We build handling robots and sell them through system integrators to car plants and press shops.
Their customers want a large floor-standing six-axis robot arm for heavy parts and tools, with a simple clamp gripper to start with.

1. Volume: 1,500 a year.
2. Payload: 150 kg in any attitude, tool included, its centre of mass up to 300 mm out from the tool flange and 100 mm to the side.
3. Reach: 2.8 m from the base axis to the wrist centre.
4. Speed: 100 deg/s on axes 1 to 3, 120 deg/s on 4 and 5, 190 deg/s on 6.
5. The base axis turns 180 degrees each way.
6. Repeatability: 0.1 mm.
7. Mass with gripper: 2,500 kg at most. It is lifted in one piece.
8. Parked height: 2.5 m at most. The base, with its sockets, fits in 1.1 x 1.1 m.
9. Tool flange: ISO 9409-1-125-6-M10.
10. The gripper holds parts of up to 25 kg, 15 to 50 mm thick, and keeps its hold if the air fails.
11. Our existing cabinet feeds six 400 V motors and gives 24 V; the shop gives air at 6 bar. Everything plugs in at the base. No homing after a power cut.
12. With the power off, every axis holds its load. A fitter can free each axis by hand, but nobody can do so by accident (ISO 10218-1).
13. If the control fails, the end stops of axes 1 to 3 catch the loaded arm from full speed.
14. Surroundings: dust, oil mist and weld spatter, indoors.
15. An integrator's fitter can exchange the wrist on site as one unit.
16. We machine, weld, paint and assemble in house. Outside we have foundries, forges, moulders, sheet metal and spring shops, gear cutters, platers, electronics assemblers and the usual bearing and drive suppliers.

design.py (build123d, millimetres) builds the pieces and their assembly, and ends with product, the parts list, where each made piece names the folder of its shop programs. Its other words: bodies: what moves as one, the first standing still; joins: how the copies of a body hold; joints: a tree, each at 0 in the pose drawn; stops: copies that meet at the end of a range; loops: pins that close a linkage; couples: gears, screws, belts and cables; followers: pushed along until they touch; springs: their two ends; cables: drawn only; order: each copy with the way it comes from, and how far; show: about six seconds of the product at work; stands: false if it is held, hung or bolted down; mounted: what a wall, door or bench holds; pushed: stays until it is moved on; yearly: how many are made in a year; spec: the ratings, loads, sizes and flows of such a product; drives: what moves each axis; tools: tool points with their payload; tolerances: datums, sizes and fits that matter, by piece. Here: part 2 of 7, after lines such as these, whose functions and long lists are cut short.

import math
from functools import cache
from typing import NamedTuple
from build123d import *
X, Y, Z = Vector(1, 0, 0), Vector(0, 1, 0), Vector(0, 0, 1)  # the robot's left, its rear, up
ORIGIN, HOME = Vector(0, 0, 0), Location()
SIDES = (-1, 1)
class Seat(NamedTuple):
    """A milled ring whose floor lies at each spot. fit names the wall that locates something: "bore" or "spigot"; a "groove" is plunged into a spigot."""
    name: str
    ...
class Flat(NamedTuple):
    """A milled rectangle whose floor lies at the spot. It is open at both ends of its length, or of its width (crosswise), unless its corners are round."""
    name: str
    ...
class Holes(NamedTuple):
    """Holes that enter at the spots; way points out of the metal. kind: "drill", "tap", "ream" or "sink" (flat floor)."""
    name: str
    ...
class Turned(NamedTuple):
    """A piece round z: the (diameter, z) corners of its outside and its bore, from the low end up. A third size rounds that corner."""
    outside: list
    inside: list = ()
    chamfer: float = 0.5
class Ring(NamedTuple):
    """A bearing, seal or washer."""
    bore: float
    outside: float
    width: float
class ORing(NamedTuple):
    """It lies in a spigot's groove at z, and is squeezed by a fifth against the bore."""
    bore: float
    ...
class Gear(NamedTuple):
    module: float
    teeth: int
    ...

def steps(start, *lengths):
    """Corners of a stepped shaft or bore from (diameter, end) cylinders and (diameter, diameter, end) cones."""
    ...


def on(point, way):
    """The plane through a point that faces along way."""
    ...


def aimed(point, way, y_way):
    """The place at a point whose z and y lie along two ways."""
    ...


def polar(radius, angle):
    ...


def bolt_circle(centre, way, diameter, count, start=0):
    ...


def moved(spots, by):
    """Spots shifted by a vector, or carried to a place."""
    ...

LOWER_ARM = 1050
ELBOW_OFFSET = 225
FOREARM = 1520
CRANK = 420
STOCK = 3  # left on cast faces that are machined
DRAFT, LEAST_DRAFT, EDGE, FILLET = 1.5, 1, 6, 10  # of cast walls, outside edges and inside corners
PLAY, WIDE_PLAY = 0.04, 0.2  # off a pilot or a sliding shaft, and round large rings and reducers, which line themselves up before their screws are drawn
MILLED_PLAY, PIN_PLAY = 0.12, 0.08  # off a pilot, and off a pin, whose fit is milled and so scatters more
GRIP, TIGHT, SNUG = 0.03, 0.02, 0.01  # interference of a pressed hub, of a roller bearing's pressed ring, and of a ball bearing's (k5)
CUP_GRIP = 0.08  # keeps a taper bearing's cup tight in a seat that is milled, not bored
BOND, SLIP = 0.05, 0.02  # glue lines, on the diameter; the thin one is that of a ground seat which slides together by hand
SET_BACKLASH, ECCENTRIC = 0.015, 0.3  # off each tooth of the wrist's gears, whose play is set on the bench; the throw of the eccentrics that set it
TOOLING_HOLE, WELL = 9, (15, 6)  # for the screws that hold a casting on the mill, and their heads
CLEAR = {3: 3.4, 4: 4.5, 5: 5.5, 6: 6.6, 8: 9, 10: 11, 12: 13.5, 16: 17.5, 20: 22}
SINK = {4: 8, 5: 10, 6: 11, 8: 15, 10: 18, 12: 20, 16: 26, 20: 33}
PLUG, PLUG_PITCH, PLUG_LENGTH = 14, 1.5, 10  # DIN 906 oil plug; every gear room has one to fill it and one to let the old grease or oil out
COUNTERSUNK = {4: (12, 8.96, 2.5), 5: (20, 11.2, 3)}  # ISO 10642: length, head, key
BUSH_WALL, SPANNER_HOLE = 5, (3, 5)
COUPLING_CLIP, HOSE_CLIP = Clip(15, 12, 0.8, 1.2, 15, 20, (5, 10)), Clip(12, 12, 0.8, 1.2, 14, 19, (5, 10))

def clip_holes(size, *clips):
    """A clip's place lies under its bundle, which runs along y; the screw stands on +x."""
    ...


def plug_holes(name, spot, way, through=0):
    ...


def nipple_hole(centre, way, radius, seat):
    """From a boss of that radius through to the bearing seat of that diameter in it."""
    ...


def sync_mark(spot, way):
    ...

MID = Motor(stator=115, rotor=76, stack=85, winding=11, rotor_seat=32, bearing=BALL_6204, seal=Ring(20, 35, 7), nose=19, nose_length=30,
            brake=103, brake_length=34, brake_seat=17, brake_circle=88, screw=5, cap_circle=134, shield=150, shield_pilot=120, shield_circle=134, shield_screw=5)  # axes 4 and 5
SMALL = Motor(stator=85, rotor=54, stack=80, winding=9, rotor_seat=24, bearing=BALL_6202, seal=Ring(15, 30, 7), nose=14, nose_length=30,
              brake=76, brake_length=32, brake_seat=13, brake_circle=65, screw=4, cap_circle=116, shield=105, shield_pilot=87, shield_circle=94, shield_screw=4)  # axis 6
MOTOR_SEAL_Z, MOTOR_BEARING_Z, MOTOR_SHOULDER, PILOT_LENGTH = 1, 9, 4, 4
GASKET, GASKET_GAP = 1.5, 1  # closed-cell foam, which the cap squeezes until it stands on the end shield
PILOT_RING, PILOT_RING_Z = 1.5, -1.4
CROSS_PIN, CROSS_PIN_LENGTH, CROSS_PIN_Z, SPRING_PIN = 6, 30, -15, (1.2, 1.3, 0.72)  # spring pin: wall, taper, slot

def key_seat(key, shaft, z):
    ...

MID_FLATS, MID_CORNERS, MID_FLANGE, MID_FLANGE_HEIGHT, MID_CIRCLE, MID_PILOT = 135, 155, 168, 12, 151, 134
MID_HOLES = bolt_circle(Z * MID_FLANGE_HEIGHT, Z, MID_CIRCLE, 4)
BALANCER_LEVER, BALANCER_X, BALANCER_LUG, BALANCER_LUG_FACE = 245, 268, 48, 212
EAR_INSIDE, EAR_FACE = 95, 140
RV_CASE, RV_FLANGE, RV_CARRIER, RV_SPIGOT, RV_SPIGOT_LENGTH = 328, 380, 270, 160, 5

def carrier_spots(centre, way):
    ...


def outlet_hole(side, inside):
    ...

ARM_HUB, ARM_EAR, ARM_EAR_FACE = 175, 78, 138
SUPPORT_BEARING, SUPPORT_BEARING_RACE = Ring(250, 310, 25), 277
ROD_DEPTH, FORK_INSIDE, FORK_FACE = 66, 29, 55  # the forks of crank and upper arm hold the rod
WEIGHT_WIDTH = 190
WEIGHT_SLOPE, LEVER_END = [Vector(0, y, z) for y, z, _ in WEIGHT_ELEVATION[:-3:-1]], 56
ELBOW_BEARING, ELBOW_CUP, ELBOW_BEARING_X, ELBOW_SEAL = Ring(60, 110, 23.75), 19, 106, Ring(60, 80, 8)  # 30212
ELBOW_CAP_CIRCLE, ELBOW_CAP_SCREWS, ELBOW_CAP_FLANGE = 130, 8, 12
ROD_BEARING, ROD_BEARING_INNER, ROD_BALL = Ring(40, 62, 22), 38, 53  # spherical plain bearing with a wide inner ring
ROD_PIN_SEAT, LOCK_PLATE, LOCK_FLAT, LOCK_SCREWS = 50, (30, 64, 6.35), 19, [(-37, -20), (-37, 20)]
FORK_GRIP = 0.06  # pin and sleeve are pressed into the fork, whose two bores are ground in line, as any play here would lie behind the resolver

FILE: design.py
ROD_EYE, ROD_EYE_FACE, ROD_WIDTH, ROD_FLUTE = 52, 22, 20, (26, 10)
ROD_PIN = Turned(steps(-FORK_FACE + 9, (ROD_BEARING.bore, ROD_BEARING_INNER / 2), (ROD_PIN_SEAT + FORK_GRIP, FORK_FACE + 14)), chamfer=0.8)
DRAW_SCREW = (16, 30, 24, 10)  # thread, length, across flats, head
ROD_PIN_CUTS = [Holes("draw screw", [Z * (-FORK_FACE + 9)], -Z, 16, 28, "tap"),
                Flat("slot for the lock plate", Vector(-LOCK_FLAT, 0, FORK_FACE + 3.25), -X, ROD_PIN_SEAT + 10, 6.5, ROD_PIN_SEAT / 2 - LOCK_FLAT + 1)]
ROD_SLEEVE = Turned(steps(-FORK_FACE, (ROD_PIN_SEAT + FORK_GRIP, -ROD_BEARING_INNER / 2)), steps(-FORK_FACE, (CLEAR[16], -FORK_FACE + 7), (ROD_BEARING.bore + SLIP, -ROD_BEARING_INNER / 2)))
ROD_TOOLING = [Vector(ROD_WIDTH, 0, z) for z in (2 * ROD_EYE, LOWER_ARM - 2 * ROD_EYE)]
ROD_CUTS = [
    Holes("tooling holes", ROD_TOOLING, X, TOOLING_HOLE, 2 * ROD_WIDTH),
    nipple_hole(ORIGIN, -Z, ROD_EYE, ROD_BEARING.outside), nipple_hole(Z * LOWER_ARM, Z, ROD_EYE, ROD_BEARING.outside),
    *(Seat("eye faces", [X * side * ROD_EYE_FACE + Z * z for z in (0, LOWER_ARM)], X * side, 2 * ROD_EYE + 4, 36, STOCK + 1) for side in SIDES),
    Seat("bearing seats", [Vector(-ROD_BEARING.width / 2, 0, z) for z in (0, LOWER_ARM)], X, ROD_BEARING.outside - GRIP, 30, ROD_EYE_FACE + ROD_BEARING.width / 2, "bore"),
    Seat("shoulders", [Vector(-ROD_BEARING.width / 2, 0, z) for z in (0, LOWER_ARM)], -X, ROD_BALL + 3, 26, ROD_EYE_FACE - ROD_BEARING.width / 2)]


def fork_cuts():
    pin = Y * CRANK
    return [*(Seat("rod pin", [pin + X * side * (FORK_INSIDE - 2)], X * side, ROD_PIN_SEAT, 0, FORK_FACE - FORK_INSIDE + 2, "bore") for side in SIDES),
            Holes("lock plate screws", [pin + Vector(FORK_FACE, *spot) for spot in LOCK_SCREWS], X, 8, 17, "tap")]


CRANK_PARTING, CRANK_HUB, CRANK_SHOULDER = 46, 136, 266
CRANK_ELEVATION = [(0, 0, CRANK_HUB), (560, -446, -400), (745, -40, 46), (725, 44, 46), (290, 375, -310)]  # circles (y, z, radius)
CRANK_PLAN = [(34, -150), (90, -150), (90, 190, 60), (FORK_FACE + STOCK, 350, 60), (FORK_FACE + STOCK, 810), (-FORK_FACE - STOCK, 810), (-FORK_FACE - STOCK, 285, 50), (34, 160, 50)]
ROD_SWING, ROD_SLOT = 68.5, (60, 40)  # the fork lets the rod lean so far to the tail; with the dampers squeezed it leans 64.4; the room round its eye and beside its shank
WEIGHT_SCREWS = [(600, -18), (722, 42), (744, -42)]
HUB_POCKET, FORK_FLOOR, TAIL_WINDOW = (150, 110), [(168, -58), (CRANK - ROD_SLOT[0], -36)], [(644, -8, 23), (692, -4, 31)]  # pocket: diameter, floor
CRANK_TOOLING = [(160, 40), (160, -60)]
CRANK_CUTS = [
    Seat("hub face", [X * EAR_FACE], X, SUPPORT_BEARING.bore + 26, 0, STOCK + 1),
    Seat("journal", [X * (EAR_FACE - SUPPORT_BEARING.width)], X, SUPPORT_BEARING.bore + 28, SUPPORT_BEARING.bore + TIGHT, SUPPORT_BEARING.width, "spigot"),
    Seat("pilot of reducer 3", [X * (EAR_FACE - RV_SPIGOT_LENGTH - 1)], X, RV_SPIGOT, 0, RV_SPIGOT_LENGTH + 1, "bore"),
    *(Flat("fork face", Vector(side * FORK_FACE, 580, -12), X * side, 440, 220, STOCK + 2, crosswise=True) for side in SIDES),
    *fork_cuts(),
    Holes("tooling holes", [Vector(CRANK_PLAN[1][0], *spot) for spot in CRANK_TOOLING], X, TOOLING_HOLE, CRANK_PLAN[1][0] - CRANK_PLAN[0][0] + 10),
    Holes("screws of reducer 3", carrier_spots(X * EAR_FACE, X), X, 16, 32, "tap"), outlet_hole(1, HUB_POCKET[1]),
    sync_mark(Vector(CRANK_PLAN[1][0], ARM_HUB + 5, 0), X),
    *(Holes("counterweight screws", [Vector(side * FORK_FACE, *spot) for spot in WEIGHT_SCREWS], X * side, 20, FORK_FACE, "tap") for side in SIDES)]

WEIGHT_PAD, WEIGHT_HEAD, WEIGHT_EYE = 50, 22, (815, 90, 56)  # lifting hole: y, z, diameter
WEIGHT_CUTS = [
    *(Seat("pads", [Vector(side * WEIGHT_WIDTH / 2, *spot) for spot in WEIGHT_SCREWS], X * side, WEIGHT_PAD + 4, 0, STOCK + 1) for side in SIDES),
    *(Holes("screw heads", [Vector(side * WEIGHT_WIDTH / 2, *spot) for spot in WEIGHT_SCREWS], X * side, SINK[20], WEIGHT_HEAD, "sink") for side in SIDES),
    Holes("screw holes", [Vector(WEIGHT_WIDTH / 2 - WEIGHT_HEAD, *spot) for spot in WEIGHT_SCREWS], X, CLEAR[20], WEIGHT_WIDTH - 2 * WEIGHT_HEAD + 2)]

# Elbow shafts, their caps and the balancer pins, along z from the robot's middle plane
LUG_FACE, STUB_SEAT, STUB_THREAD, STUB_PITCH = 90, 64, 24, 2
RELIEF, RELIEF_WIDTH = 3, 5  # DIN 76 undercut behind a thread
EYE_START, EYE_END = BALANCER_X - ROD_BEARING_INNER / 2, BALANCER_X + ROD_BEARING_INNER / 2
LOCK_NUT, LOCK_NUT_X = Ring(55, 75, 12.5), ELBOW_BEARING_X + ELBOW_BEARING.width  # KMK11
NUT_THREAD, PIN_SEAT, SHAFT_END = LOCK_NUT_X + 1, BALANCER_LUG_FACE - 16, LOCK_NUT_X + 30
END_WASHER = Ring(CLEAR[16], 72, 6.35)  # wider than the bearing, so that the eye can't leave it
ELBOW_THREADS = [(STUB_THREAD, 30, STUB_SEAT - RELIEF_WIDTH), (LOCK_NUT.bore, NUT_THREAD, LOCK_NUT_X + 14)]  # diameter, from, to
BALANCER_THREADS = [(STUB_THREAD, 165, PIN_SEAT - RELIEF_WIDTH)]
EYE_SEAT = ((50, EYE_START), (ROD_BEARING.bore, EYE_END - 0.5))
ELBOW_SHAFT = Turned(steps(ELBOW_THREADS[0][1], (STUB_THREAD, STUB_SEAT - RELIEF_WIDTH), (STUB_THREAD - RELIEF, STUB_SEAT), (ELBOW_BEARING.bore - PIN_PLAY, LUG_FACE + 2),
                           (ELBOW_BEARING.bore, NUT_THREAD - RELIEF_WIDTH), (LOCK_NUT.bore - RELIEF, NUT_THREAD), (LOCK_NUT.bore, ELBOW_THREADS[1][2]), (46, SHAFT_END)), chamfer=1)
BALANCER_PIN = Turned(steps(BALANCER_THREADS[0][1], (STUB_THREAD, PIN_SEAT - RELIEF_WIDTH), (STUB_THREAD - RELIEF, PIN_SEAT), (50 - PIN_PLAY, BALANCER_LUG_FACE), (62, EYE_START - 9),
                            *EYE_SEAT), chamfer=1)
EYE_SCREW = Holes("end screw", [Z * (EYE_END - 0.5)], Z, 16, 32, "tap")
ELBOW_SHAFT_CUTS = [Flat("spanner flat", Vector(side * 18, 0, SHAFT_END - 4), X * side, 40, 18, 6) for side in SIDES]
BALANCER_PIN_CUTS = [EYE_SCREW, *(Flat("spanner flat", Vector(side * 27.5, 0, 230), X * side, 44, 22, 5) for side in SIDES)]

# The cap closes the elbow bearing, and carries the balancer's pull of up to 16.5 kN straight into the lower arm
CAP_PILOT, CAP_SEAT = ARM_EAR_FACE - 7, ARM_EAR_FACE + ELBOW_CAP_FLANGE
ELBOW_CAP = Turned(steps(CAP_PILOT, (ELBOW_BEARING.outside - WIDE_PLAY, ARM_EAR_FACE), (146, CAP_SEAT), (104, 76, 176), (76, 70, 238), *EYE_SEAT), chamfer=1)
ELBOW_CAP_HOLES = Holes("flange screws", bolt_circle(Z * CAP_SEAT, Z, ELBOW_CAP_CIRCLE, ELBOW_CAP_SCREWS), Z, CLEAR[8], ELBOW_CAP_FLANGE + 1)
ELBOW_CAP_CUTS = [Seat("room for the nut", [Z * (LOCK_NUT_X + 16)], -Z, LOCK_NUT.outside + 7, 0, LOCK_NUT_X + 16 - CAP_PILOT),
                  Seat("room for the shaft", [Z * (SHAFT_END + 2)], -Z, 50, 0, SHAFT_END + 2 - LOCK_NUT_X - 16), ELBOW_CAP_HOLES, EYE_SCREW]

# ============================================================ balancers, along z from the lower eye

BALANCER_CLOSED = LOWER_ARM - BALANCER_LEVER
CAN, CAN_WALL, CAN_ENDS, CAN_END, CAN_SPIGOT = 216, 5, (85, 725), 12, 10
CAN_TUBE = (CAN_ENDS[0] + CAN_END, CAN_ENDS[1] - CAN_END)
SPRING_ENDS, PISTON_TOP = (CAN_TUBE[0] + CAN_SPIGOT, 681), 701
SPRINGS = {"Outer spring": (20, 194, 11, 700), "Inner spring": (15, 146, 13, 680)}  # wire, outside, active coils, free length; opposite hands
SPRING_SPIGOT = (114, 10)  # centres the inner spring at both ends
PULL_ROD, PULL_ROD_BORE, PULL_ROD_START, PULL_ROD_END = 70, 58, 78, PISTON_TOP - 4
GUIDE, GUIDE_BORE, GUIDE_START, GUIDE_END = 50, 42, 150, CAN_TUBE[1] - CAN_SPIGOT
GUIDE_RING, GUIDE_RING_Z, CLAMP_RING = Ring(PULL_ROD + 0.3, 85, 9), 94, Ring(78, 88.5, 3)
SWIVEL, SWIVEL_Z, SWIVEL_SHOULDER, SWIVEL_SPACER = Ring(20, 52, 22.2), 68, 44, Ring(20.5, 28, 10)  # 3304, which the pull holds on its shoulder
EYE_RADIUS, EYE_TANG, EYE_THICKNESS, EYE_PIERCED = 45, 20, 31.75, 56
CAN_LUG, CAN_LUG_FOOT, CAN_LUG_THICKNESS = 48, 58, 25.4
CAN_HEAD = Turned([*steps(CAN_TUBE[1] - CAN_SPIGOT, (CAN - 2 * CAN_WALL - 0.4, CAN_TUBE[1])), (CAN, CAN_TUBE[1]), (CAN, CAN_ENDS[1], 9)], chamfer=1)
# Two screws in these threads push the piston back and hold the springs while the balancer is hung or taken off; left open, they vent the can
CAN_HEAD_CUTS = [Holes("jacking threads", bolt_circle(Z * CAN_ENDS[1], Z, 156, 2, 90), Z, 12, CAN_END + CAN_SPIGOT + 4, "tap")]
CAN_FOOT = Turned(steps(CAN_ENDS[0], (CAN, CAN_TUBE[0]), (CAN - 2 * CAN_WALL - 0.4, SPRING_ENDS[0]), (SPRING_SPIGOT[0], SPRING_ENDS[0] + SPRING_SPIGOT[1])),
                  steps(CAN_ENDS[0], (GUIDE_RING.outside, GUIDE_RING_Z + GUIDE_RING.width), (PULL_ROD + 6, SPRING_ENDS[0] + SPRING_SPIGOT[1])), 1)
CLAMP_GROOVE = (CLAMP_RING.outside + 0.1, GUIDE_RING_Z - CLAMP_RING.width - 0.15, GUIDE_RING_Z)  # diameter, from, to
PISTON = Turned(steps(SPRING_ENDS[1] - SPRING_SPIGOT[1], (SPRING_SPIGOT[0], SPRING_ENDS[1]), (198, PISTON_TOP)), steps(SPRING_ENDS[1] - SPRING_SPIGOT[1], (PULL_ROD + 0.3, PISTON_TOP)), 1.5)
ROD_PLUG = Turned(steps(61, (PULL_ROD, PULL_ROD_START), (PULL_ROD_BORE - 0.3, 98)), steps(61, (SWIVEL_SHOULDER, SWIVEL_Z), (SWIVEL.outside - SNUG, 98)))
GUIDE_BUSH = Turned(steps(GUIDE_START, (PULL_ROD_BORE - 0.4, GUIDE_START + 40)), steps(GUIDE_START, (GUIDE + WIDE_PLAY, GUIDE_START + 40)), 1)
GUIDE_PIN_Z, GUIDE_PIN_LENGTH = GUIDE_START + 20, 55
GUIDE_CUTS = [Holes("cross pin", [Vector(PULL_ROD_BORE / 2, 0, GUIDE_PIN_Z)], X, CROSS_PIN, PULL_ROD_BORE + 2)]
GUIDE_RING_BLANK = Turned(steps(GUIDE_RING_Z, (GUIDE_RING.outside - 0.1, GUIDE_RING_Z + GUIDE_RING.width)), steps(GUIDE_RING_Z, (GUIDE_RING.bore, GUIDE_RING_Z + GUIDE_RING.width)))
CAN_LUG_CUTS = [Seat("bearing seat", [Vector(-CAN_LUG_THICKNESS / 2 - 1, 0, BALANCER_CLOSED)], X, ROD_BEARING.outside - GRIP, 30, CAN_LUG_THICKNESS + 1, "bore"),
                nipple_hole(Z * BALANCER_CLOSED, Z, CAN_LUG, ROD_BEARING.outside)]
ROD_EYE_CUTS = [Seat("bearing seat", [-X * (EYE_THICKNESS / 2 + 1)], X, ROD_BEARING.outside - GRIP, 30, EYE_THICKNESS + 1, "bore"),
                Holes("swivel screw", [Z * (SWIVEL_Z - SWIVEL_SPACER.width)], Z, 20, 33, "tap"), nipple_hole(ORIGIN, Y, EYE_RADIUS, ROD_BEARING.outside)]

# ============================================================ upper arm, about the elbow

AXIS4 = Z * ELBOW_OFFSET
HOUSING_FRONT, HOUSING_REAR, CASE_FRONT, CASE_FLOOR = -140, 215, 128, 160
BARREL = [(117, HOUSING_FRONT - STOCK, 0), (123, HOUSING_FRONT + 12, 14), (123, -66, 30), (115, -25, 60), (113, CASE_FRONT + 10, 0)]  # radius, y, corner
BARREL_ROOM = 196
BARREL_RIB, BARREL_RIB_X = [(-84, 196, 12), (CASE_FRONT + 14, 184, 24)], 119  # along each side, from the collar to the gear case
FRONT_BEARING, FRONT_CUP, FRONT_BEARING_Y, FRONT_SEAL = Ring(150, 210, 38), 30, -57, Ring(180, 210, 15)  # 32930
REAR_BEARING, REAR_CUP, REAR_BEARING_Y = Ring(90, 125, 23), 18, 157  # 32918
WHEEL4, PINION4 = Gear(2.5, 104, -0.4, SET_BACKLASH), Gear(2.5, 13, 0.4, SET_BACKLASH)
COUNTER_WHEEL, MOTOR4_PINION = Gear(1.5, 115, -0.2, 0.05), Gear(1.5, 17, 0.2, 0.05)
COUNTER_BEARING = Ring(25, 52, 15)  # NJ205, each in an eccentric bush that sets the play at the roll wheel
MOTOR4_DISTANCE, MOTOR4_ANGLE = 224, 170  # from axis 4, seen from behind
COUNTER_DISTANCE, FIRST_DISTANCE = WHEEL4.radius + PINION4.radius, COUNTER_WHEEL.radius + MOTOR4_PINION.radius
COUNTER_ANGLE = MOTOR4_ANGLE + math.degrees(math.acos((COUNTER_DISTANCE ** 2 + MOTOR4_DISTANCE ** 2 - FIRST_DISTANCE ** 2) / (2 * COUNTER_DISTANCE * MOTOR4_DISTANCE)))
MOTOR4, COUNTER = (on(AXIS4, Y).from_local_coords(polar(*place)) for place in ((MOTOR4_DISTANCE, MOTOR4_ANGLE), (COUNTER_DISTANCE, COUNTER_ANGLE)))
CASE_LOBES, CASE_WALL = [(AXIS4, 154), (COUNTER, 110), (MOTOR4, 88)], 20
# Both bushes are cups on one hexagon bar, which runs through the hollow countershaft to a lever outside the cover. So they turn together, with the case shut.
# Their throw points at motor 4, so that turning them hardly opens the first stage and never closes it
THROW = (MOTOR4 - COUNTER).normalized()
COUNTER_BUSH, COUNTER_BUSH_SEAT, COUNTER_BORE = COUNTER - THROW * ECCENTRIC, COUNTER_BEARING.outside + 2 * BUSH_WALL, 13
BUSH_FLOOR, BUSH_RELIEF, BUSH_NECK, TIE_BAR, TIE_BAR_PLAY = 4.5, 1.5, (22, 4), 10, 0.08  # neck: diameter, length; the bar across its flats
BUSH_RING = ORing(COUNTER_BUSH_SEAT, PILOT_RING, -BUSH_FLOOR / 2 + 1)
LEVER, LEVER_HUB, LEVER_REACH, LEVER_SWING, LEVER_RIM, LEVER_TURN = 4.76, 12, 40, 45, 9, 150  # thickness; radii; half angle of its slot; from the slot's middle to the edge; its angle on the bar
LEVER_WASHER = Ring(6.4, 12, 1.6)  # ISO 7089
DOWEL, DOWEL_LENGTH = 10, 24  # they lie in blind holes at both ends, and can't get out
DIAMOND = (2.5, 7)  # the gear cover's second pin only clocks it; the width of its two lands, and of its head between them
CASE_FACE = (Vector(-76, HOUSING_REAR, ELBOW_OFFSET), 470, 312)  # middle, length and width of the cut
FIRST_STAGE_Y, SECOND_STAGE_Y, COUNTER_BEARINGS_Y = (187, 207), (212, 247), (166, 252)
OUTBOARD_BEARING, OUTBOARD_Y, OUTBOARD_BOSS = Ring(17, 47, 14), HOUSING_REAR + 1, 66  # 6303; it carries the far end of the roll pinion, and floats in the cover
COVER_CEILING, COVER_TOP, REAR_SEAL, REAR_SEAL_Y = 252, 276, Ring(100, 120, 12), 262
TIE_BAR_Y = (COUNTER_BEARINGS_Y[0] - BUSH_FLOOR - BUSH_NECK[1], COVER_TOP + LEVER)
LEVER_PLACE = aimed(COUNTER_BUSH + Y * COVER_TOP, Y, THROW) * Rot(0, 0, LEVER_TURN)
LUG_ELEVATION = [(0, 0, 72), (140, 60, 20), (130, 190, 20), (-80, 190, 20)]
LEVER_ELEVATION = [(0, 0, 56), (190, -340, -312), (CRANK, 0, LEVER_END)]
LUG_SLOT = [(-210, -130), (520, -130), (520, 68), (116, 68, 12), (92, 90, 12), (-210, 90)]  # between the lugs and the lever's two plates
BARREL_ROOM_END, REAR_WALL_BORE, MOTOR4_WAY = 140, 104, 48
HOUSING_TOOLING = [(85, 50), (130, -15), (330, 38), (330, -30)]
CABLE_CAP, CABLE_CAP_DOME, CABLE_CAP_CIRCLE, CABLE_CAP_TOP, CABLE_CAP_WALL, CABLE_NOTCH = 128, 107, 232, 356, 7, (60, 32)


def case_rim(y, angles):
    """Spots on the middle of the gear case's wall; each is (lobe, angle seen from behind)."""
    return [on(CASE_LOBES[k][0] + Y * y, Y).from_local_coords(polar(CASE_LOBES[k][1] - CASE_WALL / 2 - 1, angle)) for k, angle in angles]


CASE_SCREWS = [(0, -90), (0, -45), (0, 0), (0, 45), (0, 90), (2, 100), (2, 170), (1, 220), (1, 258)]
CASE_DOWELS = [(0, 67), (2, 135)]  # the round pin and the diamond pin
CASE_TOOLING = [(0, -100), (0, -68), (0, -22), (0, 22), (1, 239)]
HOUSING_CUTS = [
    Seat("front face", [AXIS4 + Y * HOUSING_FRONT], -Y, 2 * BARREL[1][0] + 4, BARREL_ROOM - 12, STOCK + 3),
    Seat("front bearing and seal", [AXIS4 + Y * FRONT_BEARING_Y], -Y, FRONT_BEARING.outside - CUP_GRIP, BARREL_ROOM - 20, FRONT_BEARING_Y - HOUSING_FRONT, "bore"),
    Seat("face of motor 4", [MOTOR4 + Y * CASE_FRONT], -Y, MID_FLANGE + 2, MOTOR4_WAY - 16, 8),
    Seat("pilot of motor 4", [MOTOR4 + Y * (CASE_FRONT + PILOT_LENGTH + 1)], -Y, MID_PILOT, MOTOR4_WAY - 16, PILOT_LENGTH + 1, "bore"),
    Flat("joint face", CASE_FACE[0], Y, *CASE_FACE[1:], STOCK + 2),
    Seat("rear bearing's boss", [AXIS4 + Y * (REAR_BEARING_Y + REAR_CUP + 2)], Y, REAR_BEARING.outside + 36, 96, STOCK + 1),
    Seat("rear bearing", [AXIS4 + Y * REAR_BEARING_Y], Y, REAR_BEARING.outside - CUP_GRIP, 96, REAR_CUP + 2, "bore"),
    Seat("countershaft's boss", [COUNTER + Y * (COUNTER_BEARINGS_Y[0] + COUNTER_BEARING.width)], Y, COUNTER_BUSH_SEAT + 26, 0, STOCK + 1),
    Seat("countershaft bush", [COUNTER_BUSH + Y * (COUNTER_BEARINGS_Y[0] - BUSH_FLOOR)], Y, COUNTER_BUSH_SEAT, 0, COUNTER_BEARING.width + BUSH_FLOOR, "bore"),
    Seat("room for its neck", [COUNTER_BUSH + Y * (TIE_BAR_Y[0] - 1)], Y, BUSH_NECK[0] + 2, 0, BUSH_NECK[1] + 1),
    *(Seat("lug face", [X * side * LUG_FACE], X * side, 136, 0, STOCK + 1) for side in SIDES),
    *(Seat("elbow shaft's pilot", [X * side * STUB_SEAT], X * side, ELBOW_BEARING.bore, 0, LUG_FACE - STUB_SEAT, "bore") for side in SIDES),
    *(Seat("fork face", [Vector(side * FORK_FACE, CRANK, 0)], X * side, 128, 0, STOCK + 1) for side in SIDES),
    *fork_cuts(),
    *(Holes("elbow shaft", [X * side * STUB_SEAT], X * side, STUB_THREAD, STUB_SEAT - FORK_INSIDE + 4, "tap", 2) for side in SIDES),
    *(Holes("tooling holes", [Vector(side * (LUG_FACE + STOCK), *spot) for spot in HOUSING_TOOLING], X * side, TOOLING_HOLE, LUG_FACE - FORK_INSIDE + 5) for side in SIDES),
    Holes("screws of motor 4", bolt_circle(MOTOR4 + Y * CASE_FRONT, -Y, MID_CIRCLE, 4), -Y, 8, 17, "tap"),
    Holes("cover screws", case_rim(HOUSING_REAR, CASE_SCREWS), Y, 8, 20, "tap"),
    Holes("dowels", case_rim(HOUSING_REAR, CASE_DOWELS), Y, DOWEL, DOWEL_LENGTH / 2 + 1, "ream"),
    sync_mark(AXIS4 + Vector(0, HOUSING_FRONT + 20, BARREL[1][0]), Z),
    Holes("tooling holes", case_rim(HOUSING_REAR, CASE_TOOLING), Y, TOOLING_HOLE, HOUSING_REAR - CASE_FRONT + 8),
    Holes("wells", case_rim(HOUSING_REAR, CASE_TOOLING), Y, *WELL)]
COVER_HEAD, END_FLOAT = 260, 0.4  # under the screw heads; of the countershaft
COVER_FLOOR = COUNTER_BEARINGS_Y[1] + COUNTER_BEARING.width + END_FLOAT
CORE_PLUG = (WELL[0] + 0.2, WELL[1] - 1, 1)  # shuts a tooling hole in the joint face; diameter, length, wall
COVER_PLUGS = [AXIS4 + Vector(-185, COVER_TOP, z) for z in (70, -76)]
GEAR_COVER_CUTS = [
    Flat("joint face", CASE_FACE[0], -Y, *CASE_FACE[1:], STOCK + 1),
    Seat("countershaft bush", [COUNTER_BUSH + Y * (COVER_FLOOR + BUSH_FLOOR)], -Y, COUNTER_BUSH_SEAT, 0, COVER_FLOOR + BUSH_FLOOR - COVER_CEILING, "bore"),
    Seat("outboard bearing's boss", [MOTOR4 + Y * HOUSING_REAR], -Y, OUTBOARD_BOSS + 6, OUTBOARD_BEARING.outside - 12, STOCK + 1),
    Seat("outboard bearing", [MOTOR4 + Y * (OUTBOARD_Y + OUTBOARD_BEARING.width + 1)], -Y, OUTBOARD_BEARING.outside, OUTBOARD_BEARING.outside - 12, OUTBOARD_BEARING.width + 2, "bore"),
    Holes("neck of the bush", [COUNTER_BUSH + Y * COVER_TOP], Y, BUSH_NECK[0] + 1, COVER_TOP - COVER_FLOOR),
    Holes("lever screw", moved([X * LEVER_REACH], LEVER_PLACE), Y, 6, 12, "tap"),
    Holes("dowels", case_rim(HOUSING_REAR, CASE_DOWELS), -Y, DOWEL, DOWEL_LENGTH / 2 + 1, "ream"),
    Seat("seal", [AXIS4 + Y * (REAR_SEAL_Y + REAR_SEAL.width)], -Y, REAR_SEAL.outside, 90, REAR_SEAL_Y + REAR_SEAL.width - COVER_CEILING, "bore"),
    Holes("screw holes", case_rim(COVER_TOP, CASE_SCREWS), Y, CLEAR[8], COVER_TOP - HOUSING_REAR + STOCK + 1),
    Holes("screw heads", case_rim(COVER_TOP, CASE_SCREWS), Y, SINK[8], COVER_TOP - COVER_HEAD, "sink"),
    Holes("cable cap screws", bolt_circle(AXIS4 + Y * COVER_TOP, Y, CABLE_CAP_CIRCLE, 4, 45), Y, 6, 14, "tap"),
    Holes("oil plugs", COVER_PLUGS, Y, PLUG, COVER_TOP - COVER_CEILING + 3, "tap", PLUG_PITCH)]
CABLE_CAP_GRIP, CABLE_BUSH, CABLE_BUSH_Z = 40, (46, 22, 6), (104, 120)  # the opening of the rubber bush in the cap's notch, and its ends
CABLE_CAP_CUTS = [
    Seat("joint face", [AXIS4 + Y * COVER_TOP], -Y, 2 * CABLE_CAP + 6, CABLE_CAP_CIRCLE - 36, STOCK + 1),
    Holes("screw holes", bolt_circle(AXIS4 + Y * (COVER_TOP + CABLE_CAP_GRIP), Y, CABLE_CAP_CIRCLE, 4, 45), Y, CLEAR[6], CABLE_CAP_GRIP + STOCK + 1)]

# What turns with axis 4, along z = y from the elbow
TUBE_END, TUBE_CIRCLE, TUBE_SPIGOT, TUBE_FLANGE, TUBE_BORE = -60, 121, 92, 18, 50
ROLL_SHIM = Ring(90.2, 110, 2)  # its thickness is chosen to preload the two bearings
WHEEL4_SEAT, WHEEL4_CIRCLE, WHEEL4_SCREWS, WHEEL4_GRIP = REAR_BEARING_Y + REAR_BEARING.width + ROLL_SHIM.width, 73, 10, 50
TUBE_SHAFT = Turned(steps(TUBE_END - 6, (TUBE_SPIGOT - PLAY, TUBE_END), (FRONT_BEARING.bore - 4, TUBE_END + TUBE_FLANGE), (REAR_BEARING.bore + 4, REAR_BEARING_Y - 8),
                          (REAR_BEARING.bore + TIGHT, WHEEL4_SEAT)),
                    steps(TUBE_END - 6, (TUBE_BORE, WHEEL4_SEAT - 6), (TUBE_BORE + 6, WHEEL4_SEAT)), 1)

TUBE_SHAFT_CUTS = [Holes("flange screws", bolt_circle(Z * (TUBE_END + TUBE_FLANGE), Z, TUBE_CIRCLE, 10), Z, CLEAR[10], TUBE_FLANGE + 1),
                   Holes("wheel screws", bolt_circle(Z * WHEEL4_SEAT, Z, WHEEL4_CIRCLE, WHEEL4_SCREWS), Z, 10, 25, "tap")]
WHEEL4_BLANK = Turned(steps(WHEEL4_SEAT - 5, (TUBE_BORE + 6 - PLAY, WHEEL4_SEAT), (104, SECOND_STAGE_Y[0]), (WHEEL4.tip, SECOND_STAGE_Y[1]), (REAR_SEAL.bore, COVER_TOP + 2)),
                      steps(WHEEL4_SEAT - 5, (TUBE_BORE - 2, COVER_TOP + 2)))
WHEEL4_CUTS = [Holes("screw heads", bolt_circle(Z * (COVER_TOP + 2), Z, WHEEL4_CIRCLE, WHEEL4_SCREWS), Z, SINK[10], COVER_TOP + 2 - WHEEL4_SEAT - WHEEL4_GRIP, "sink"),
               Holes("screw holes", bolt_circle(Z * (WHEEL4_SEAT + WHEEL4_GRIP), Z, WHEEL4_CIRCLE, WHEEL4_SCREWS), Z, CLEAR[10], WHEEL4_GRIP + 1)]
PINION4_TEETH, COUNTER_HUB = (SECOND_STAGE_Y[0] - 2, SECOND_STAGE_Y[1] + 2), (FIRST_STAGE_Y[0] - 4, SECOND_STAGE_Y[0] - 2)
COUNTER_SEAT, COUNTER_KEY, COUNTER_KEY_Y = 28, (8, 7, 25), 195.5
COUNTERSHAFT_CUTS = [key_seat(COUNTER_KEY, COUNTER_SEAT, COUNTER_KEY_Y),
                     Holes("bore", [Z * COUNTER_BEARINGS_Y[0]], -Z, COUNTER_BORE, COUNTER_BEARINGS_Y[1] - COUNTER_BEARINGS_Y[0] + COUNTER_BEARING.width + 1)]
COUNTER_BUSH_BLANK = Turned(steps(-BUSH_FLOOR - BUSH_NECK[1], (BUSH_NECK[0], -BUSH_FLOOR), *BUSH_RING.grooved(COUNTER_BUSH_SEAT - PLAY), (COUNTER_BUSH_SEAT - PLAY, COUNTER_BEARING.width)))
COUNTER_BUSH_CUTS = [Seat("bearing seat", [Y * ECCENTRIC], Z, COUNTER_BEARING.outside, 0, COUNTER_BEARING.width, "bore"),
                     Seat("relief for the inner ring", [Vector(0, ECCENTRIC, -BUSH_RELIEF)], Z, COUNTER_BEARING.outside - 10, 0, BUSH_RELIEF),
                     Holes("hole for the broach", [-Z * BUSH_RELIEF], Z, TIE_BAR, BUSH_FLOOR + BUSH_NECK[1]),
                     Holes("mark of the throw", [Vector(0, BUSH_WALL / 2 - COUNTER_BUSH_SEAT / 2, COUNTER_BEARING.width)], Z, 2, 2)]
COUNTERSHAFT = Turned(steps(COUNTER_BEARINGS_Y[0], (COUNTER_BEARING.bore + TIGHT, COUNTER_BEARINGS_Y[0] + COUNTER_BEARING.width), (COUNTER_SEAT, PINION4_TEETH[0]), (PINION4.tip, PINION4_TEETH[1]),
                            (COUNTER_SEAT, COUNTER_BEARINGS_Y[1]), (COUNTER_BEARING.bore + TIGHT, COUNTER_BEARINGS_Y[1] + COUNTER_BEARING.width)))
COUNTER_WHEEL_BLANK = Turned(steps(COUNTER_HUB[0], (46, FIRST_STAGE_Y[0]), (COUNTER_WHEEL.tip, FIRST_STAGE_Y[1]), (46, COUNTER_HUB[1])),
                             steps(COUNTER_HUB[0], (COUNTER_SEAT - GRIP, COUNTER_HUB[1])))
PINION_HUB, PINION_HUB_END, PINION_BORE_END = 32, -40, -MID.nose_length  # along the motor
MOTOR4_TEETH, MOTOR4_JOURNAL = (CASE_FRONT - FIRST_STAGE_Y[1] - 1, CASE_FRONT - FIRST_STAGE_Y[0] + 2), CASE_FRONT - OUTBOARD_Y
MOTOR4_PINION_BLANK = Turned(steps(MOTOR4_JOURNAL - OUTBOARD_BEARING.width, (OUTBOARD_BEARING.bore - SLIP, MOTOR4_JOURNAL), (22, MOTOR4_TEETH[0]), (MOTOR4_PINION.tip, MOTOR4_TEETH[1]),
                                   (22, PINION_HUB_END), (PINION_HUB, -3)),
                             [(0, PINION_BORE_END - 3), (MID.nose - 3, PINION_BORE_END), *steps(PINION_BORE_END, (MID.nose + SLIP, -3))])
MOTOR4_PINION_CUTS = [Holes("cross pin", [Vector(PINION_HUB / 2, 0, CROSS_PIN_Z)], X, CROSS_PIN, PINION_HUB + 2)]

# Forearm, along y from the elbow
WRIST_JOINT = 400  # behind the wrist centre
FOREARM_END, FOREARM_SHOULDER = WRIST_JOINT - FOREARM, FRONT_BEARING_Y - FRONT_BEARING.width
FOREARM_RADII, FOREARM_WALL, FOREARM_BAND = (99, 92), 12, (-735, -695)
WRIST_FLANGE, WRIST_FLANGE_WIDTH, WRIST_CIRCLE, WRIST_PILOT = 234, 20, 212, 174
FOREARM_BORE, FOREARM_BAND_HEIGHT = 66, 4
FOREARM_PAD, FOREARM_PAD_SPOT, FOREARM_PAD_X = (84, 24, 12), (-715, -54), 92  # low on each side, across the band
VALVE_BOX, VALVE_Y, VALVE_PAD, VALVE_PAD_WIDTH, VALVE_SCREWS = (84, 128, 66), -503, 108, 56, (-45, 45)
HOSE_HOLE, HOSE_HOLE_Y, HOSE_BUSH = 22, -250, Ring(16, 22.6, 11)
VALVE_PORTS, VALVE_PORT = {1: (-18, 18), -1: (-12, -30)}, (14, 8, 14)  # x at the rear (air, coils) and the front (cylinders); diameter, length, height
HOSE_COIL, HOSE_COIL_TURNS, HOSE_COIL_PITCH, HOSE_COIL_START = 50, 10, 14, Vector(-105, -700, 92)  # the gripper's twin hose is coiled here, and so draws itself back
FOREARM_CLIP_Y, FOREARM_CLIP_WAY = -650, Z.rotate(Axis.Y, -30)


def forearm_radius(y):
    share = (HOUSING_FRONT - y) / (HOUSING_FRONT - FOREARM_END)
    return FOREARM_RADII[0] + share * (FOREARM_RADII[1] - FOREARM_RADII[0])


FOREARM_CLIP = aimed(Y * FOREARM_CLIP_Y + FOREARM_CLIP_WAY * forearm_radius(FOREARM_CLIP_Y), FOREARM_CLIP_WAY, Y) * Pos(-HOSE_CLIP.reach, 0, 0)
FOREARM_CUTS = [
    Seat("rear face", [Y * TUBE_END], Y, FRONT_BEARING.bore + 20, 60, STOCK + 3),
    Seat("pilot of the tube shaft", [Y * (TUBE_END - 7)], Y, TUBE_SPIGOT, 60, 7, "bore"),
    Seat("journal", [Y * FOREARM_SHOULDER], Y, FRONT_SEAL.bore + 12, FRONT_BEARING.bore + 2 * TIGHT, TUBE_END - FOREARM_SHOULDER, "spigot"),
    Seat("seal land", [Y * (HOUSING_FRONT - 3)], Y, FRONT_SEAL.bore + 28, FRONT_SEAL.bore, FOREARM_SHOULDER - HOUSING_FRONT + 3, "spigot"),
    Seat("spigot's end", [Y * (FOREARM_END - 6)], -Y, WRIST_PILOT + 14, 146, STOCK + 2),
    Seat("flange and spigot", [Y * FOREARM_END], -Y, WRIST_FLANGE + 6, WRIST_PILOT - MILLED_PLAY, 6, "spigot"),
    Holes("tube shaft screws", bolt_circle(Y * TUBE_END, Y, TUBE_CIRCLE, 10), Y, 10, 26, "tap"),
    Holes("wrist screws", bolt_circle(Y * FOREARM_END, -Y, WRIST_CIRCLE, 8, 22.5), -Y, CLEAR[12], WRIST_FLANGE_WIDTH + 5),
    Holes("wells", bolt_circle(Y * FOREARM_END, -Y, WRIST_CIRCLE, 8, 22.5), -Y, WELL[0] + 2, WELL[1] + 2),
    Holes("valve box screws", [Vector(0, VALVE_Y + y, VALVE_PAD) for y in VALVE_SCREWS], Z, 8, 16, "tap"),
    sync_mark(Vector(0, HOUSING_FRONT - 12, FOREARM_RADII[0]), Z), *clip_holes(HOSE_CLIP, FOREARM_CLIP),
    Holes("air hose", [Vector(0, HOSE_HOLE_Y, FOREARM_RADII[0])], Z, HOSE_HOLE, FOREARM_WALL + 14)]

# ============================================================ wrist, about its centre

RIM, IDLER, PINION5 = Gear(3, 55, 0.3, SET_BACKLASH), Gear(3, 39, -0.3, SET_BACKLASH), Gear(3, 19, 0.3, SET_BACKLASH)
IDLER_Y = RIM.radius + IDLER.radius
BEVEL_Y = IDLER_Y + IDLER.radius + PINION5.radius
BEVEL_MODULE, BEVEL_TEETH, BEVEL_FACE, BEVEL_SHIFT = 4, (15, 34), 25, 0.35
FORK_GAP, THROAT, WRIST_FLOOR, WRIST_FACE, WRIST_RIM = 79, 144, 112, 139, 13.5
WRIST_SIDES = {1: [(0, 102), (146, 81), (BEVEL_Y, 57)], -1: [(0, 102), (146, 81), (350, 38)]}  # gear side and cable side: circles (y, radius)
WRIST_FAIRING = {70: [(BEVEL_Y, 0, 52), (360, 0, 34)], 130: [(BEVEL_Y, 0, 48), (254, 0, 38)]}  # behind the gear side: x, circles
WRIST_FLARE = [(128, 56), (165, 112), (100, 112)]  # opens the throat for the tilt housing's nose
WRIST_COVER_SCREWS = [(0, 147), (0, 85), (1, 79), (2, 50)]  # circle and angle, above and below
WRIST_NECK = [(62, 120, 0), (88, 200, 120), (99, 290, 200), (99, WRIST_JOINT - 26, 4), (WRIST_FLANGE / 2, WRIST_JOINT - 22, 3), (WRIST_FLANGE / 2, WRIST_JOINT + STOCK, 0)]
BEVEL_ROOM, BEVEL_WAY, MOTOR5_Y, MOTOR5_WAY = [(36, -68, 3), (60, -52, FILLET), (72, -34, FILLET), (72, 14, FILLET), (45, 56, 4)], 54, 360, 130  # the room: radius, x, corner
WHEEL_SLOT = (28, 2 * BEVEL_ROOM[2][0], 6)  # the bevel wheel goes in edge first, along the gearhead's way
# A planetary gearhead on motor 5 carries the bevel pinion in its own taper roller bearings; along the motor
GEARHEAD, GEARHEAD_FRONT, GEARHEAD_OUTPUT, GEARHEAD_RATIO = 120, -59, 90, 10
GEARHEAD_FLANGE, GEARHEAD_PILOT, GEARHEAD_CIRCLE, GEARHEAD_GRIP = (170, 20), (142, 6), 156, 13  # diameter and length of flange and pilot
GEARHEAD_HOLES = bolt_circle(Z * (GEARHEAD_GRIP - GEARHEAD_FLANGE[1]), Z, GEARHEAD_CIRCLE, 8, 22.5)
GEARHEAD_THREADS = [Holes("motor screws", moved(MID_HOLES, -Z * MID_FLANGE_HEIGHT), Z, 8, 15, "tap", through=16)]
GEARHEAD_RING = ORing(GEARHEAD_PILOT[0], PILOT_RING, 2 * PILOT_RING_Z - GEARHEAD_FLANGE[1])
SUN, SUN_ENDS = 26, (-33, -22)
BEVEL_SHANK, BEVEL_SHANK_KEY = (34, 24), (10, 8, 20)
GEARHEAD_Y = MOTOR5_Y - GEARHEAD_FLANGE[1]
TILT_BEARING, TILT_CUP, TILT_SEAL, TILT_BOSS = Ring(80, 110, 20), 16, Ring(80, 100, 10), 77  # 32916
TILT_BEARING_X = WRIST_FLOOR - TILT_BEARING.width
TILT_SHIM = Ring(80.2, 100, 1)  # its thickness is chosen to preload the two bearings
TEETH_X, PINION5_TEETH, GEAR_FLOOR, GEAR_ROOM = (114, 144), (104, 144), 103, 3  # of the tilt gear; of pinion and idler, lapped and crowned by 0.01; the milled floor, and the room round the tips
# The idler's pin is hollow and its shank eccentric. It is turned until the play at the tilt gear is right; six screws through a disc in it
# then draw its foot onto the floor of its seat with 270 kN, and retaining compound fills the shank's play
NEEDLES, IDLER_HEAD, IDLER_HEAD_X, IDLER_SHANK, IDLER_FOOT = Ring(70, 85, 35), 88, 140, 66, GEAR_FLOOR - 8  # NK70/35
IDLER_BORES, IDLER_CLAMP_X, IDLER_CIRCLE, IDLER_SCREWS = (50, 60), (113, 131), 37, 6
LOCATING_BEARING, PINION_BEARING = Ring(25, 62, 17), Ring(45, 75, 16)  # 6305 and NU1009
BEVEL_BEARINGS_X, RETAINER, RETAINER_CIRCLE = (-110, GEAR_FLOOR - PINION_BEARING.width), Ring(52, 90, 4.76), 76
PINION_BUSH, PINION_BUSH_LENGTH = Vector(BEVEL_BEARINGS_X[1] - 2, BEVEL_Y, -ECCENTRIC), PINION_BEARING.width + 2  # eccentric; it sets the play between pinion and idler
WRIST_TOOLING, WRIST_TOOLING_BOSS, WRIST_TOOLING_X = [(285, -85), (285, 85)], 13, 70
CABLE_PORT, CABLE_PORT_Y = (26, 36, 6), 352  # the mouth in the cable side, which lets the couplings through: length, height, corner
CABLE_WAY = [(-WRIST_FLOOR + 5, CABLE_PORT_Y - CABLE_PORT[0] / 2), (-80, CABLE_PORT_Y + 4), (-80, 390), (-92, 390, 3), (-WRIST_FLOOR + 5, CABLE_PORT_Y + 22)]  # round the flanges
WRIST_COVER, WRIST_COVER_ROOM, WRIST_COVER_CAP, WRIST_COVER_CAP_HEIGHT = 10, 6, 164, 13
WRIST_COVER_DIMPLE = (30, 1.5)  # in the middle of the cap
# Motor 6's leads lie in a flat spiral before the trunnion, which winds up as axis 5 turns; a bush grips one end, and the other ends in two couplings
SPIRAL, SPIRAL_X = [82, 82, 81, 78, 69, 57], (-132, -139)  # radii, a quarter turn apart; the two leads' planes
COUPLING, COUPLING_RING, COUPLING_TAIL, COUPLING_Y, COUPLING_OFFSET = (COUPLING_CLIP.bundle, 72), (16, 14), 8, 146, 16  # diameter, length; the clips stand so far before the middle
WRIST_CLIPS = [aimed(Vector(-WRIST_FLOOR, COUPLING_Y - COUPLING_OFFSET, z), -X, Y * up) for z, up in ((-42, -1), (-20, 1))]
GUIDE_EYE, GUIDE_EYE_COLLAR, GUIDE_EYE_SHANK, GUIDE_EYE_HEIGHT = (20, 8), (20, 6), (8, 13), 18  # DIN 580 M8; the gripper's hoses slide through it
GUIDE_EYE_PAD = (24, 1)  # its collar bears on this milled pad; diameter, height
GUIDE_EYE_SPOT = Vector(-WRIST_FACE - WRIST_COVER - GUIDE_EYE_PAD[1], 110, 14)
WRIST_PLUGS = [  # one pair for the bevel room, and one at opposite ends of the gear side
    *(plug_holes("grease plug", Vector(0, BEVEL_Y + 4, up * 92), Z * up, 24) for up in SIDES),
    *(Holes("grease plug", [Vector((WRIST_FLOOR + WRIST_FACE) / 2, y, 0) + Y.rotate(Axis.X, angle) * radius], Y.rotate(Axis.X, angle), PLUG, WRIST_RIM + 4, "tap", PLUG_PITCH, through=WRIST_RIM + 5)
      for (y, radius), angle in ((WRIST_SIDES[1][0], 116), (WRIST_SIDES[1][2], -75)))]


def wrist_cover_spots(side, x):
    """Screws along the middle of a side case's rim."""
    rim = [(WRIST_SIDES[side][circle][0], polar(WRIST_SIDES[side][circle][1] - WRIST_RIM / 2, angle)) for circle, angle in WRIST_COVER_SCREWS]
    return [Vector(side * x, centre + y, up * z) for centre, (y, z) in rim for up in SIDES]


def wrist_cover_cuts(side):
    rooms = [("cables", 0, 2 * SPIRAL[0] + 10)] if side < 0 else [("tilt gear", 0, RIM.tip + 3), ("idler", IDLER_Y, IDLER.tip + 3), ("pinion", BEVEL_Y, PINION5.tip + 6)]
    return [Flat("joint face", Vector(side * WRIST_FACE, 144, 0), -X * side, 520, 224, STOCK + 1),
            *(Seat(f"room for the {name}", [Vector(side * (WRIST_FACE + WRIST_COVER_ROOM), y, 0)], -X * side, d, 0, WRIST_COVER_ROOM) for name, y, d in rooms),
            Holes("screw holes", wrist_cover_spots(side, WRIST_FACE + WRIST_COVER), X * side, CLEAR[5], WRIST_COVER + STOCK + 1, countersink=COUNTERSUNK[5][1] + 0.1),
            *([Seat("pad of the hose guide", [GUIDE_EYE_SPOT], -X, GUIDE_EYE_PAD[0] + 6, 0, STOCK + 1),
               Holes("hose guide", [GUIDE_EYE_SPOT], -X, GUIDE_EYE_SHANK[0], WRIST_COVER + GUIDE_EYE_PAD[1] + 3, "tap")] if side < 0 else [])]


def trunnion_cuts(side):
    way = X * side
    return [
        Flat("cover face", Vector(side * WRIST_FACE, 144, 0), way, 520, 224, STOCK + 1),
        Seat("tilt bearing", [way * TILT_BEARING_X], way, TILT_BEARING.outside - CUP_GRIP, 70, TILT_BEARING.width - 2 * (side > 0), "bore"),
        Seat("tilt seal", [way * (FORK_GAP - 1)], way, TILT_SEAL.outside, 70, TILT_BEARING_X - FORK_GAP + 1, "bore"),
        Holes("cover screws", wrist_cover_spots(side, WRIST_FACE), way, 5, 12, "tap"),
        Holes("tooling holes", [Vector(side * WRIST_TOOLING_X, *spot) for spot in WRIST_TOOLING], way, TOOLING_HOLE, WRIST_TOOLING_X + 2)]


WRIST_CUTS = [
    *trunnion_cuts(-1), *trunnion_cuts(1),
    Seat("room for the tilt gear", [X * (WRIST_FLOOR - 2)], X, RIM.tip + 2 * GEAR_ROOM, TILT_SEAL.outside - 12, WRIST_FACE - WRIST_FLOOR + 2),
    Seat("room for the idler", [Vector(GEAR_FLOOR, IDLER_Y, 0)], X, IDLER.tip + 2 * GEAR_ROOM, 0, WRIST_FLOOR - GEAR_FLOOR + STOCK),
    Seat("room for the pinion bush", [Vector(GEAR_FLOOR, BEVEL_Y, 0)], X, PINION_BEARING.outside + 2 * BUSH_WALL + 4, PINION_BEARING.outside - 24, WRIST_FACE - GEAR_FLOOR),
    Seat("idler pin", [Vector(IDLER_FOOT, IDLER_Y, ECCENTRIC)], X, IDLER_SHANK, 0, GEAR_FLOOR - IDLER_FOOT, "bore"),
    Seat("bevel shaft, gear side", [PINION_BUSH], X, PINION_BEARING.outside + 2 * BUSH_WALL, PINION_BEARING.outside - 24, PINION_BUSH_LENGTH, "bore"),
    Seat("retainer's seat", [Vector(BEVEL_BEARINGS_X[0], BEVEL_Y, 0)], -X, RETAINER.outside + 3, 0, STOCK),
    Seat("bevel shaft, cable side", [Vector(BEVEL_BEARINGS_X[0] + LOCATING_BEARING.width, BEVEL_Y, 0)], -X, LOCATING_BEARING.outside, 0, LOCATING_BEARING.width, "bore"),
    Seat("flange", [Y * WRIST_JOINT], Y, WRIST_FLANGE + 4, WRIST_PILOT - 20, STOCK + 1),
    Seat("pilot of the forearm, and bore for motor 5", [Y * (GEARHEAD_Y + STOCK + 1)], Y, WRIST_PILOT, WRIST_PILOT - 4 * STOCK, WRIST_JOINT - GEARHEAD_Y - STOCK - 1, "bore"),
    Seat("face of the gearhead", [Y * GEARHEAD_Y], Y, WRIST_PILOT - 1, MOTOR5_WAY - 16, STOCK + 1),
    Seat("pilot of the gearhead", [Y * (GEARHEAD_Y - GEARHEAD_PILOT[1] - 1)], Y, GEARHEAD_PILOT[0], MOTOR5_WAY - 6, GEARHEAD_PILOT[1] + 1, "bore"),
    *clip_holes(COUPLING_CLIP, *WRIST_CLIPS),
    *WRIST_PLUGS, sync_mark(Vector(-FORK_GAP - 10, 0, WRIST_SIDES[-1][0][1] + 1), Z),
    Holes("idler screws", bolt_circle(Vector(IDLER_FOOT, IDLER_Y, 0), X, IDLER_CIRCLE, IDLER_SCREWS), X, 10, IDLER_FOOT - FORK_GAP + 3, "tap"),
    Holes("retainer screws", bolt_circle(Vector(BEVEL_BEARINGS_X[0], BEVEL_Y, 0), -X, RETAINER_CIRCLE, 3), -X, 6, 14, "tap"),
    Holes("gearhead screws", bolt_circle(Y * GEARHEAD_Y, Y, GEARHEAD_CIRCLE, len(GEARHEAD_HOLES), 22.5), Y, 6, 14, "tap"),
    Holes("forearm screws", bolt_circle(Y * WRIST_JOINT, Y, WRIST_CIRCLE, 8, 22.5), Y, 12, 31, "tap"),
    Holes("wells", [spot for spot in bolt_circle(Y * WRIST_JOINT, Y, WRIST_CIRCLE, 8, 22.5) if abs(spot.X) < FORK_GAP], Y, *WELL)]

# Trunnions and the parts of the tilt drive, along z = x from the middle plane
TRUNNION_CIRCLE, TRUNNION_SPIGOT, TRUNNION_HEAD, TRUNNION_BORE = 58, 40, 122, 28
TRUNNION_START = ((TRUNNION_SPIGOT - PLAY, TILT_BOSS), (TILT_BEARING.bore + TIGHT, WRIST_FLOOR + TILT_SHIM.width))
TRUNNION = Turned(steps(TILT_BOSS - 4, *TRUNNION_START, (92, TRUNNION_HEAD)), steps(TILT_BOSS - 4, (TRUNNION_BORE, TRUNNION_HEAD)), 1)
RIM_BLANK = Turned(steps(TILT_BOSS - 4, *TRUNNION_START, (92, TEETH_X[0]), (RIM.tip, TEETH_X[1])), chamfer=0.8)
TRUNNION_GRIP, TRUNNION_BUSH = TRUNNION_HEAD - 10, (13, 14)  # the screws' heads lie flush; the rubber bush: bore, length
TRUNNION_HOLES = Holes("screw holes", bolt_circle(Z * TRUNNION_GRIP, Z, TRUNNION_CIRCLE, 6), Z, CLEAR[10], TRUNNION_GRIP - TILT_BOSS + 1)
TRUNNION_CUTS = [Holes("screw heads", moved(TRUNNION_HOLES.spots, Z * (TRUNNION_HEAD - TRUNNION_GRIP)), Z, SINK[10], TRUNNION_HEAD - TRUNNION_GRIP, "sink"), TRUNNION_HOLES]
RIM_DOWELS, RIM_DOWEL_SEAT = 3, DOWEL + SNUG + SLIP  # they are pressed into the tilt gear, and slide into the tilt housing
RIM_CUTS = [Holes("screw heads", moved(TRUNNION_HOLES.spots, Z * (TEETH_X[1] - TRUNNION_GRIP)), Z, SINK[10], TEETH_X[1] - TRUNNION_GRIP, "sink"), TRUNNION_HOLES,
            Holes("dowels", bolt_circle(Z * TILT_BOSS, Z, TRUNNION_CIRCLE, RIM_DOWELS, 90), -Z, DOWEL, DOWEL_LENGTH / 2 + 1, "ream")]
IDLER_BLANK = Turned(steps(GEAR_FLOOR + 0.3, (IDLER_HEAD + 8, PINION5_TEETH[0]), (IDLER.tip, PINION5_TEETH[1])),
                     steps(GEAR_FLOOR + 0.3, (NEEDLES.outside - GRIP, IDLER_HEAD_X), (IDLER_HEAD + 4, PINION5_TEETH[1])))
IDLER_PIN_BLANK = Turned(steps(IDLER_FOOT, (IDLER_SHANK + 2, GEAR_FLOOR + 0.5), (NEEDLES.bore, IDLER_HEAD_X + 0.3), (IDLER_HEAD, TEETH_X[1])),
                         steps(IDLER_FOOT, (IDLER_BORES[0], IDLER_CLAMP_X[0]), (IDLER_BORES[1], TEETH_X[1])))
IDLER_PIN_CUTS = [Seat("eccentric shank", [Vector(0, ECCENTRIC, GEAR_FLOOR + 0.5)], -Z, IDLER_SHANK + 6, IDLER_SHANK - SLIP, GEAR_FLOOR + 0.5 - IDLER_FOOT, "spigot"),
                  Holes("spanner holes", bolt_circle(Z * TEETH_X[1], Z, (IDLER_HEAD + NEEDLES.bore) / 2, 2), Z, 4, 5)]
IDLER_CLAMP = Turned(steps(IDLER_CLAMP_X[0], (IDLER_BORES[1] - 0.6, IDLER_CLAMP_X[1])))
IDLER_CLAMP_HOLES = Holes("screw holes", bolt_circle(Z * IDLER_CLAMP_X[1], Z, IDLER_CIRCLE, IDLER_SCREWS), Z, CLEAR[10], IDLER_CLAMP_X[1] - IDLER_CLAMP_X[0] + 1)
BEVEL_SEAT, BEVEL_HUB, BEVEL_HUB_X, BEVEL_WEB_X, BEVEL_KEY = 42, 62, (-62, -6), (-46, -26), (12, 8, 50)
BEVEL_NECK, BEVEL_NECK_X = 35, -84  # between the locating bearing and the wheel
BEVEL_SHAFT = Turned(steps(BEVEL_BEARINGS_X[0] + 0.5, (LOCATING_BEARING.bore, BEVEL_NECK_X), (BEVEL_NECK, BEVEL_HUB_X[0] + 1), (BEVEL_SEAT + TIGHT, BEVEL_HUB_X[1] + 1),
                           (PINION_BEARING.bore - 0.6, BEVEL_BEARINGS_X[1]), (PINION_BEARING.bore + TIGHT, GEAR_FLOOR), (51, PINION5_TEETH[0]), (PINION5.tip, PINION5_TEETH[1])), chamfer=0.4)
BEVEL_SHAFT_SCREW, BEVEL_WASHER = Holes("end screw", [Z * (BEVEL_BEARINGS_X[0] + 0.5)], -Z, 10, 22, "tap"), Ring(10.5, 30, 2.5)
BEVEL_KEY_X = sum(BEVEL_HUB_X) / 2
BEVEL_SHAFT_CUTS = [BEVEL_SHAFT_SCREW, key_seat(BEVEL_KEY, BEVEL_SEAT, BEVEL_KEY_X)]
RETAINER_SCREWS = bolt_circle(Z * RETAINER.width, Z, RETAINER_CIRCLE, 3)
SHIM = Ring(BEVEL_NECK + 0.2, 45, 0.5)  # its thickness is chosen to set the bevel pair's backlash
SPACER_X = (BEVEL_BEARINGS_X[0] + LOCATING_BEARING.width, BEVEL_HUB_X[0] - SHIM.width)
BEVEL_SPACER = Turned(steps(SPACER_X[0], (34, SPACER_X[0] + 2), (SHIM.outside + 2, SPACER_X[1])), steps(SPACER_X[0], (LOCATING_BEARING.bore + 0.1, BEVEL_NECK_X - 1), (SHIM.bore, SPACER_X[1])))

# Tilt housing, reducer 6 and flange; the tool points to -z
MOTOR6_Z, TILT_BARREL, TILT_WAIST_Z, TILT_NOSE, TILT_NOSE_Z, TILT_BOSS_RADIUS = -58, 54, -76, 76, (-150, -112), 50
TILT_ROOM = [(56, -170), (56, -134), (53, -131), (53, -105, 4), (20, -92, 4), (20, -62, 3)]  # round reducer 6
TILT_CAP_SLOT = (138, 40, 14)
TILT_WEB, TILT_WEB_X = [(0, 0, TILT_BOSS_RADIUS - 6), (0, -100, 26)], 64  # blends each trunnion's boss into the nose
TILT_HEAD, TILT_HEAD_Z = (148, 112, 30), 30  # the oblong end that takes the cables up to the cap
TILT_CABLE_X, TILT_CABLE_HOLE = -62, 16
TILT_EARTH_X, TILT_EARTH_ROOM = 62, 20  # motor 6's earth screw, on the bare face under the cap, and its hole in the gasket
TILT_EARTH = Vector(TILT_EARTH_X, 0, MOTOR6_Z + SMALL.back - GASKET_GAP)
TILT_PLUGS = [plug_holes("grease plug", Vector(0, side * TILT_NOSE, -124), Y * side, 25) for side in SIDES]
R6_PILOT, R6_FLANGE, R6_OUTPUT, R6_SPIGOT, R6_CIRCLE, R6_OUTPUT_CIRCLE, R6_RATIO = 118, 152, 104, 36, 136, 63, 81
R6_BODY, R6_CARRIER, R6_INPUT, R6_INPUT_END, R6_OUTPUT_SCREWS = 100, 84, 26, -125, 10
R6_RING = ORing(R6_PILOT, 3, TILT_NOSE_Z[0] + 6)
R6_Z = (-172, -164, -108)  # output face, underside of the flange, top
R6_THREADS = [Holes("flange screws", bolt_circle(Z * R6_Z[0], -Z, R6_OUTPUT_CIRCLE, R6_OUTPUT_SCREWS), -Z, 8, 18, "tap")]
FLANGE, FLANGE_RECESS, FLANGE_CIRCLE, FLANGE_DOWEL, FLANGE_HEAD = 160, Ring(0, 80, 8), 125, 10, -182  # ISO 9409-1-125-6-M10
